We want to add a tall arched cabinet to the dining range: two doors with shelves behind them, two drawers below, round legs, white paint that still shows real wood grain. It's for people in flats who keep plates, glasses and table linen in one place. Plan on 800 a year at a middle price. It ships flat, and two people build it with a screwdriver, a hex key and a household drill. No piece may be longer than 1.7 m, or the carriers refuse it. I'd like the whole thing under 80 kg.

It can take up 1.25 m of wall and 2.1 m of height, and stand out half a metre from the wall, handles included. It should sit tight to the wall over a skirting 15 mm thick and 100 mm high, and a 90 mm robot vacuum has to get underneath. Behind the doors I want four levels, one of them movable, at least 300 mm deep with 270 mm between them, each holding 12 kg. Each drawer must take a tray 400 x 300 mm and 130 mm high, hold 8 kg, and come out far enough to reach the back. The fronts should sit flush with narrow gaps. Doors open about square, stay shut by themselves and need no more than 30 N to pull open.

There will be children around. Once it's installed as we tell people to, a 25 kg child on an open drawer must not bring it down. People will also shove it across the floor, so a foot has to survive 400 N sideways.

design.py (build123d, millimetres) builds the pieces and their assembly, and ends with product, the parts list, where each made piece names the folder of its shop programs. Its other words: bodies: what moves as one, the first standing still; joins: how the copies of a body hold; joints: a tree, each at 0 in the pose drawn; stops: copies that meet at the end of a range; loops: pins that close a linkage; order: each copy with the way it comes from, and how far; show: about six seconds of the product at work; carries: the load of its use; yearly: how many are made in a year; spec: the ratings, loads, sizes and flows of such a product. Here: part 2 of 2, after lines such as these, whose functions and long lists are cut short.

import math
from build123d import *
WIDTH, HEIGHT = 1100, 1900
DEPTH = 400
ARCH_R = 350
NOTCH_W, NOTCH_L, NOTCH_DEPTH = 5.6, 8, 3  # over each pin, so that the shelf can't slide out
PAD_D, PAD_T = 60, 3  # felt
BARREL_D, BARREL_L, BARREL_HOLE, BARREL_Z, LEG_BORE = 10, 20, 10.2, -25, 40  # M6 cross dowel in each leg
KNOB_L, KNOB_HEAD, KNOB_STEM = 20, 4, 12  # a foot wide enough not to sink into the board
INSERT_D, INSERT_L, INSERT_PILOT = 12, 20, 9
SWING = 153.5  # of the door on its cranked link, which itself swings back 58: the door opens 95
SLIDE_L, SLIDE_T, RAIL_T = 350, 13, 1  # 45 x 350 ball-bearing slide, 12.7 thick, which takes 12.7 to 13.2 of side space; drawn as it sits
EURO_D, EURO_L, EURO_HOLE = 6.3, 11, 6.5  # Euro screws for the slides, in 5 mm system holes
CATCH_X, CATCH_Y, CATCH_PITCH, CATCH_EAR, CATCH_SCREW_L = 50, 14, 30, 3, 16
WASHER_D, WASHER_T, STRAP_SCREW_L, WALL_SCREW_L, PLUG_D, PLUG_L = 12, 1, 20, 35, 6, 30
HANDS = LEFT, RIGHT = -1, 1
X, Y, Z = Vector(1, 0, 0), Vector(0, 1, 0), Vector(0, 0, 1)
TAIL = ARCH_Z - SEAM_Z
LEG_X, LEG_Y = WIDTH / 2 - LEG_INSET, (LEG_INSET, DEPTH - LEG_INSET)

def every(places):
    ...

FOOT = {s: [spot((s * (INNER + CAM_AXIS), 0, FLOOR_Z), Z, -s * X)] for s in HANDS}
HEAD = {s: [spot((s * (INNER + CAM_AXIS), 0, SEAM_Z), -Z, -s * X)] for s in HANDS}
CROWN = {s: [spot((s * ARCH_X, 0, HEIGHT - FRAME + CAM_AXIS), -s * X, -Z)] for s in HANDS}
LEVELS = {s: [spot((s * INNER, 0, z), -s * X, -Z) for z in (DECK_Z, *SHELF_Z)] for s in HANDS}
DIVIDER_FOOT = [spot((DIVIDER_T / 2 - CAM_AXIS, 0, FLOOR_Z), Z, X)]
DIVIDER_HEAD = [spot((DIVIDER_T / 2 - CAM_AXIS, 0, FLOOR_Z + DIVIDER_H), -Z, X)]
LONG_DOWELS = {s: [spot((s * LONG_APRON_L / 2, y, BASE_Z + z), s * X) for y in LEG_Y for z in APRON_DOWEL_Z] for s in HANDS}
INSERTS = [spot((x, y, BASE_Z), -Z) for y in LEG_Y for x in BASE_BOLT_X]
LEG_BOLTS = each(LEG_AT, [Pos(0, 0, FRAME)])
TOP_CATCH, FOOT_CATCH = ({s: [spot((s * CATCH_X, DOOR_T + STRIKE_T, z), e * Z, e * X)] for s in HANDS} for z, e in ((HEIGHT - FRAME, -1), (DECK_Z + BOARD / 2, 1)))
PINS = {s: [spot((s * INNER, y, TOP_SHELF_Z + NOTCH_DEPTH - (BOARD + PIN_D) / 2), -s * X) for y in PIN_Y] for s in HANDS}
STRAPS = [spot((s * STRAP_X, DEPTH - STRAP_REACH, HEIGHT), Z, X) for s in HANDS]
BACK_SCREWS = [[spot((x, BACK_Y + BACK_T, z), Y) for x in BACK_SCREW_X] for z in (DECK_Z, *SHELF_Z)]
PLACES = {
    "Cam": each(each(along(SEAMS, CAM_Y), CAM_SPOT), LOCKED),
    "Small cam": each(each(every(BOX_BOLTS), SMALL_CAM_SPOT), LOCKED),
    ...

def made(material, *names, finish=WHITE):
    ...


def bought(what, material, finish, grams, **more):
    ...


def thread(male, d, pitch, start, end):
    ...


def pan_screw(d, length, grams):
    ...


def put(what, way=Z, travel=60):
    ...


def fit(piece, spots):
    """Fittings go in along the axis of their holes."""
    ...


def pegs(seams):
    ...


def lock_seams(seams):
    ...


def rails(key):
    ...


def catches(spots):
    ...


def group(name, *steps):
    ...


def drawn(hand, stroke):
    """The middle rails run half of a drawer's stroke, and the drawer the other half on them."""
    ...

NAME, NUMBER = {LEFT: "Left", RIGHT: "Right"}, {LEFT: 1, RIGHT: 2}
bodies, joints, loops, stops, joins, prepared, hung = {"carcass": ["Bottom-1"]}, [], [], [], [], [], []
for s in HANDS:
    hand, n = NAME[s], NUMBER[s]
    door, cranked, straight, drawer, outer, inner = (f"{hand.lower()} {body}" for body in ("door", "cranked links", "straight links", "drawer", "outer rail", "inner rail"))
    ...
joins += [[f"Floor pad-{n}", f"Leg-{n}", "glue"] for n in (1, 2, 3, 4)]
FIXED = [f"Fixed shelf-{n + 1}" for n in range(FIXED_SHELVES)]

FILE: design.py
order = [
    *prepared,
    group("base", put(["Long apron-1", "Long apron-2"]),
          *[step for s in HANDS for step in (fit("Dowel", LONG_DOWELS[s]), put(f"@{NAME[s]} end frame", s * X))],
          *[fit("Cross dowel", [place]) for place in PLACES["Cross dowel"]], put([f"Floor pad-{n}" for n in (1, 2, 3, 4)], -Z)),
    group("bottom", put("Bottom-1"), fit("Insert", INSERTS), put("@base", -Z), fit("Base bolt", INSERTS), fit("Base bolt", LEG_BOLTS),
          *pegs(every(FOOT) + DIVIDER_FOOT)),
    group("divider", put("Divider-1"), *rails((LEFT, RIGHT)), *rails((RIGHT, LEFT))),
    group("deck and divider", put("Deck-1"), *catches(every(FOOT_CATCH)), *pegs(DIVIDER_HEAD), put("@divider", -Z), *lock_seams(DIVIDER_HEAD)),
    group("arch", put("Top-1"), *catches(every(TOP_CATCH)),
          *[step for s in HANDS for step in (put(f"@{NAME[s]} corner", s * X), *lock_seams(CROWN[s]))]),
    # The carcass is built up on its left side, which lies on the floor; bottom and arch are pushed on once the backs are screwed fast
    put("@Left side"), put("@deck and divider", X), put(FIXED, X), *lock_seams(LEVELS[LEFT]),
    put("Lower back-1", X, WIDTH), put("Back strip-1", X, WIDTH), put("Upper back-1", X, WIDTH),
    put("@Right side", X), *lock_seams(LEVELS[RIGHT]), fit("Carcass screw", sum(BACK_SCREWS, [])),
    put("@bottom", -Z), *lock_seams(every(FOOT) + DIVIDER_FOOT),
    put("@arch", Z, ARCH_R + TAIL + 40), *lock_seams(every(HEAD)),
    # It is stood up and strapped to the wall before drawers and doors go in
    put("@Left wall anchor", Y, DEPTH / 2), put("@Right wall anchor", Y, DEPTH / 2), fit("Strap washer", STRAPS), fit("Strap screw", STRAPS),
    *[fit("Shelf pin", PINS[s]) for s in HANDS], {"put": ["Adjustable shelf-1"], "path": [[0, 0, 2 * NOTCH_DEPTH], [0, -DEPTH, 0]]},
    *hung]

HINGE = "inset cup hinge 35 mm, two links, slide-on, self-closing, 95 deg"
SLIDE = "three-rail ball slide 45 x 350, opens 350, with hold-in detent and release latch, 45 kg"
CATCH = "light magnetic catch 40 x 20 x 13, countersunk strike plate 40 x 18, 1 kg"

# Free-standing, the empty cabinet tips forward at about 7.5 deg with its doors open, and at 5 with the drawers out too.
# So two straps tie its top to plugs in the wall; they carry none of its weight
product = {
    "name": "Arched two-door cabinet with two drawers",
    "yearly": 800,
    "pieces": {
        **made("poplar plywood", "Left side", "Right side", "Top", "Lower back", "Upper back",
               "Left door core", "Right door core", "Left door head", "Right door head"),
        **made("MDF", "Bottom", "Divider",
               "Left drawer front", "Right drawer front", "Left drawer side", "Right drawer side", "Drawer back", "Drawer bottom"),
        **made("plywood", "Left corner", "Right corner", "Deck", "Fixed shelf", "Adjustable shelf"),
        **made("ash", "Door face", "Door lining"),
        **made("pine", "Leg", "Long apron", "Short apron"),
        **made("PVC", "Back strip", finish="white plastic"),
        **made("brass C360", "Knob", finish="#857b58 brass"),
        "Knob screw": {"bought": "ISO7045 M4x25"},
        "Cup screw": {"bought": "WOOD 3.5x14"},
        "Carcass screw": {"bought": "WOOD 3.5x25"},
        "Slide screw": bought("Euro screw 6.3 x 11, flat cylinder head 9, for 5 mm hole", "zinc steel", "zinc steel", 2.6, threads=thread(True, EURO_D, -2.2, -EURO_L, 0)),
        "Catch screw": pan_screw(3, CATCH_SCREW_L, 0.9),
        "Strike screw": {"bought": "WOOD 3x12"},
        "Drawer screw": {"bought": "WOOD 3x30"},
        "Strap screw": pan_screw(4, STRAP_SCREW_L, 2.2),
        "Wall screw": pan_screw(4, WALL_SCREW_L, 3.3),
        "Strap washer": bought("large or penny washer ISO7093 M4, 12 x 1, zinc steel", "zinc steel", "zinc steel", 0.8),
        "Wall plug": bought("nylon wall plug 6 x 30, for a 4 mm screw", "PA6", "grey plastic", 0.5),
        "Hinge plate": bought(HINGE, "mild steel", "nickel-plated steel", 16),
        "Hinge arm": bought(HINGE, "mild steel", "nickel-plated steel", 32),
        "Cranked link": bought(HINGE, "mild steel", "nickel-plated steel", 4),
        "Straight link": bought(HINGE, "mild steel", "nickel-plated steel", 3),
        "Hinge cup": bought(HINGE, "mild steel", "nickel-plated steel", 19),
        "Cabinet rail": bought(SLIDE, "zinc steel", "zinc steel", 160),
        "Middle rail": bought(SLIDE, "zinc steel", "zinc steel", 150),
        "Drawer rail": bought(SLIDE, "zinc steel", "zinc steel", 125),
        "Catch": bought(CATCH, "ferrite magnet in ABS", "white plastic", 12),
        "Strike": bought(CATCH, "mild steel", "zinc steel", 5),
        "Cam": bought("cabinet cam fitting 15 x 13, board 18, for bolt 24 or 34, zinc", "zinc", "zinc", 7.9),
        "Small cam": bought("cabinet cam fitting 15 x 9.5, board 12, for bolt 24 or 34, zinc", "zinc", "zinc", 5.5),
        "Cam bolt": bought("cam connector bolt 34, wood thread, 5 mm hole, for 15 mm cam", "zinc steel", "zinc steel", 8.7, threads=thread(True, 6.2, -2.2, -11, 0)),
        "Dowel": bought("wood dowel 8 x 35, beech, fluted", "beech", "beech", 1.2),
        "Small dowel": bought("wood dowel 6 x 35, beech, fluted", "beech", "beech", 0.7),
        "Insert": bought("screw-in insert nut M6 x 20, 12 across, flush, hexagon drive", "zinc alloy", "zinc", 2.8,
                         threads=thread(False, 6, 1, -INSERT_L, -4) + thread(True, INSERT_D, -3.5, -INSERT_L, 0)),

        "Base bolt": bought("furniture connector bolt M6 x 60, 4 mm hex socket, zinc steel", "zinc steel", "zinc steel", 12.4, threads=thread(True, 6, 1, -60, -30)),
        "Cross dowel": bought("cross dowel barrel nut M6, 10 x 20, slotted, steel", "mild steel S235", "zinc steel", 10.5,
                              threads=[{"male": False, "d": 6, "pitch": 1, "from": [-BARREL_D / 2, 0, -BARREL_L / 2], "to": [BARREL_D / 2, 0, -BARREL_L / 2]}]),
        "Shelf pin": bought("shelf support pin 5 x 16, steel, 15 kg", "mild steel", "nickel", 2.7),
        "Wall strap": bought("furniture anti-tip strap 20 x 150, with two eyelets", "nylon webbing", "white plastic", 5),
        "Floor pad": bought("self-adhesive felt pad 60 x 3", "felt", "#e6e3dd felt", 1.5),
    },
    "bodies": bodies,
    "joins": joins,
    "joints": joints,
    "loops": loops,
    "stops": stops,
    "order": order,
    "carries": [*[{"on": [shelf], "newtons": 150} for shelf in ("Adjustable shelf-1", "Deck-1", *FIXED)],
                *[{"on": [f"Drawer bottom-{n}"], "newtons": 100} for n in NUMBER.values()]],
    "show": [{"move": {"left door": SWING, "right door": SWING}, "seconds": 1.8},
             {"move": drawn("right", SLIDE_L), "seconds": 1},
             {"move": {**drawn("right", 0), **drawn("left", SLIDE_L)}, "seconds": 1.2},
             {"move": drawn("left", 0), "seconds": 1},
             {"move": {"left door": 0, "right door": 0}, "seconds": 1.5}],
    "spec": {"size": [WIDTH, KNOB_L + DEPTH + WALL_SCREW_L - WASHER_T, HEIGHT],  # with knobs and wall screws
             "grams": 76000,  # with the poplar plywood at 450 kg/m3
             "loads": [{"on": "Leg-1", "newtons": 500, "way": [1, 0, 0], "at": [-LEG_X, LEG_Y[0], PAD_T]}]},  # on a foot, as the cabinet is stood up or shoved
}
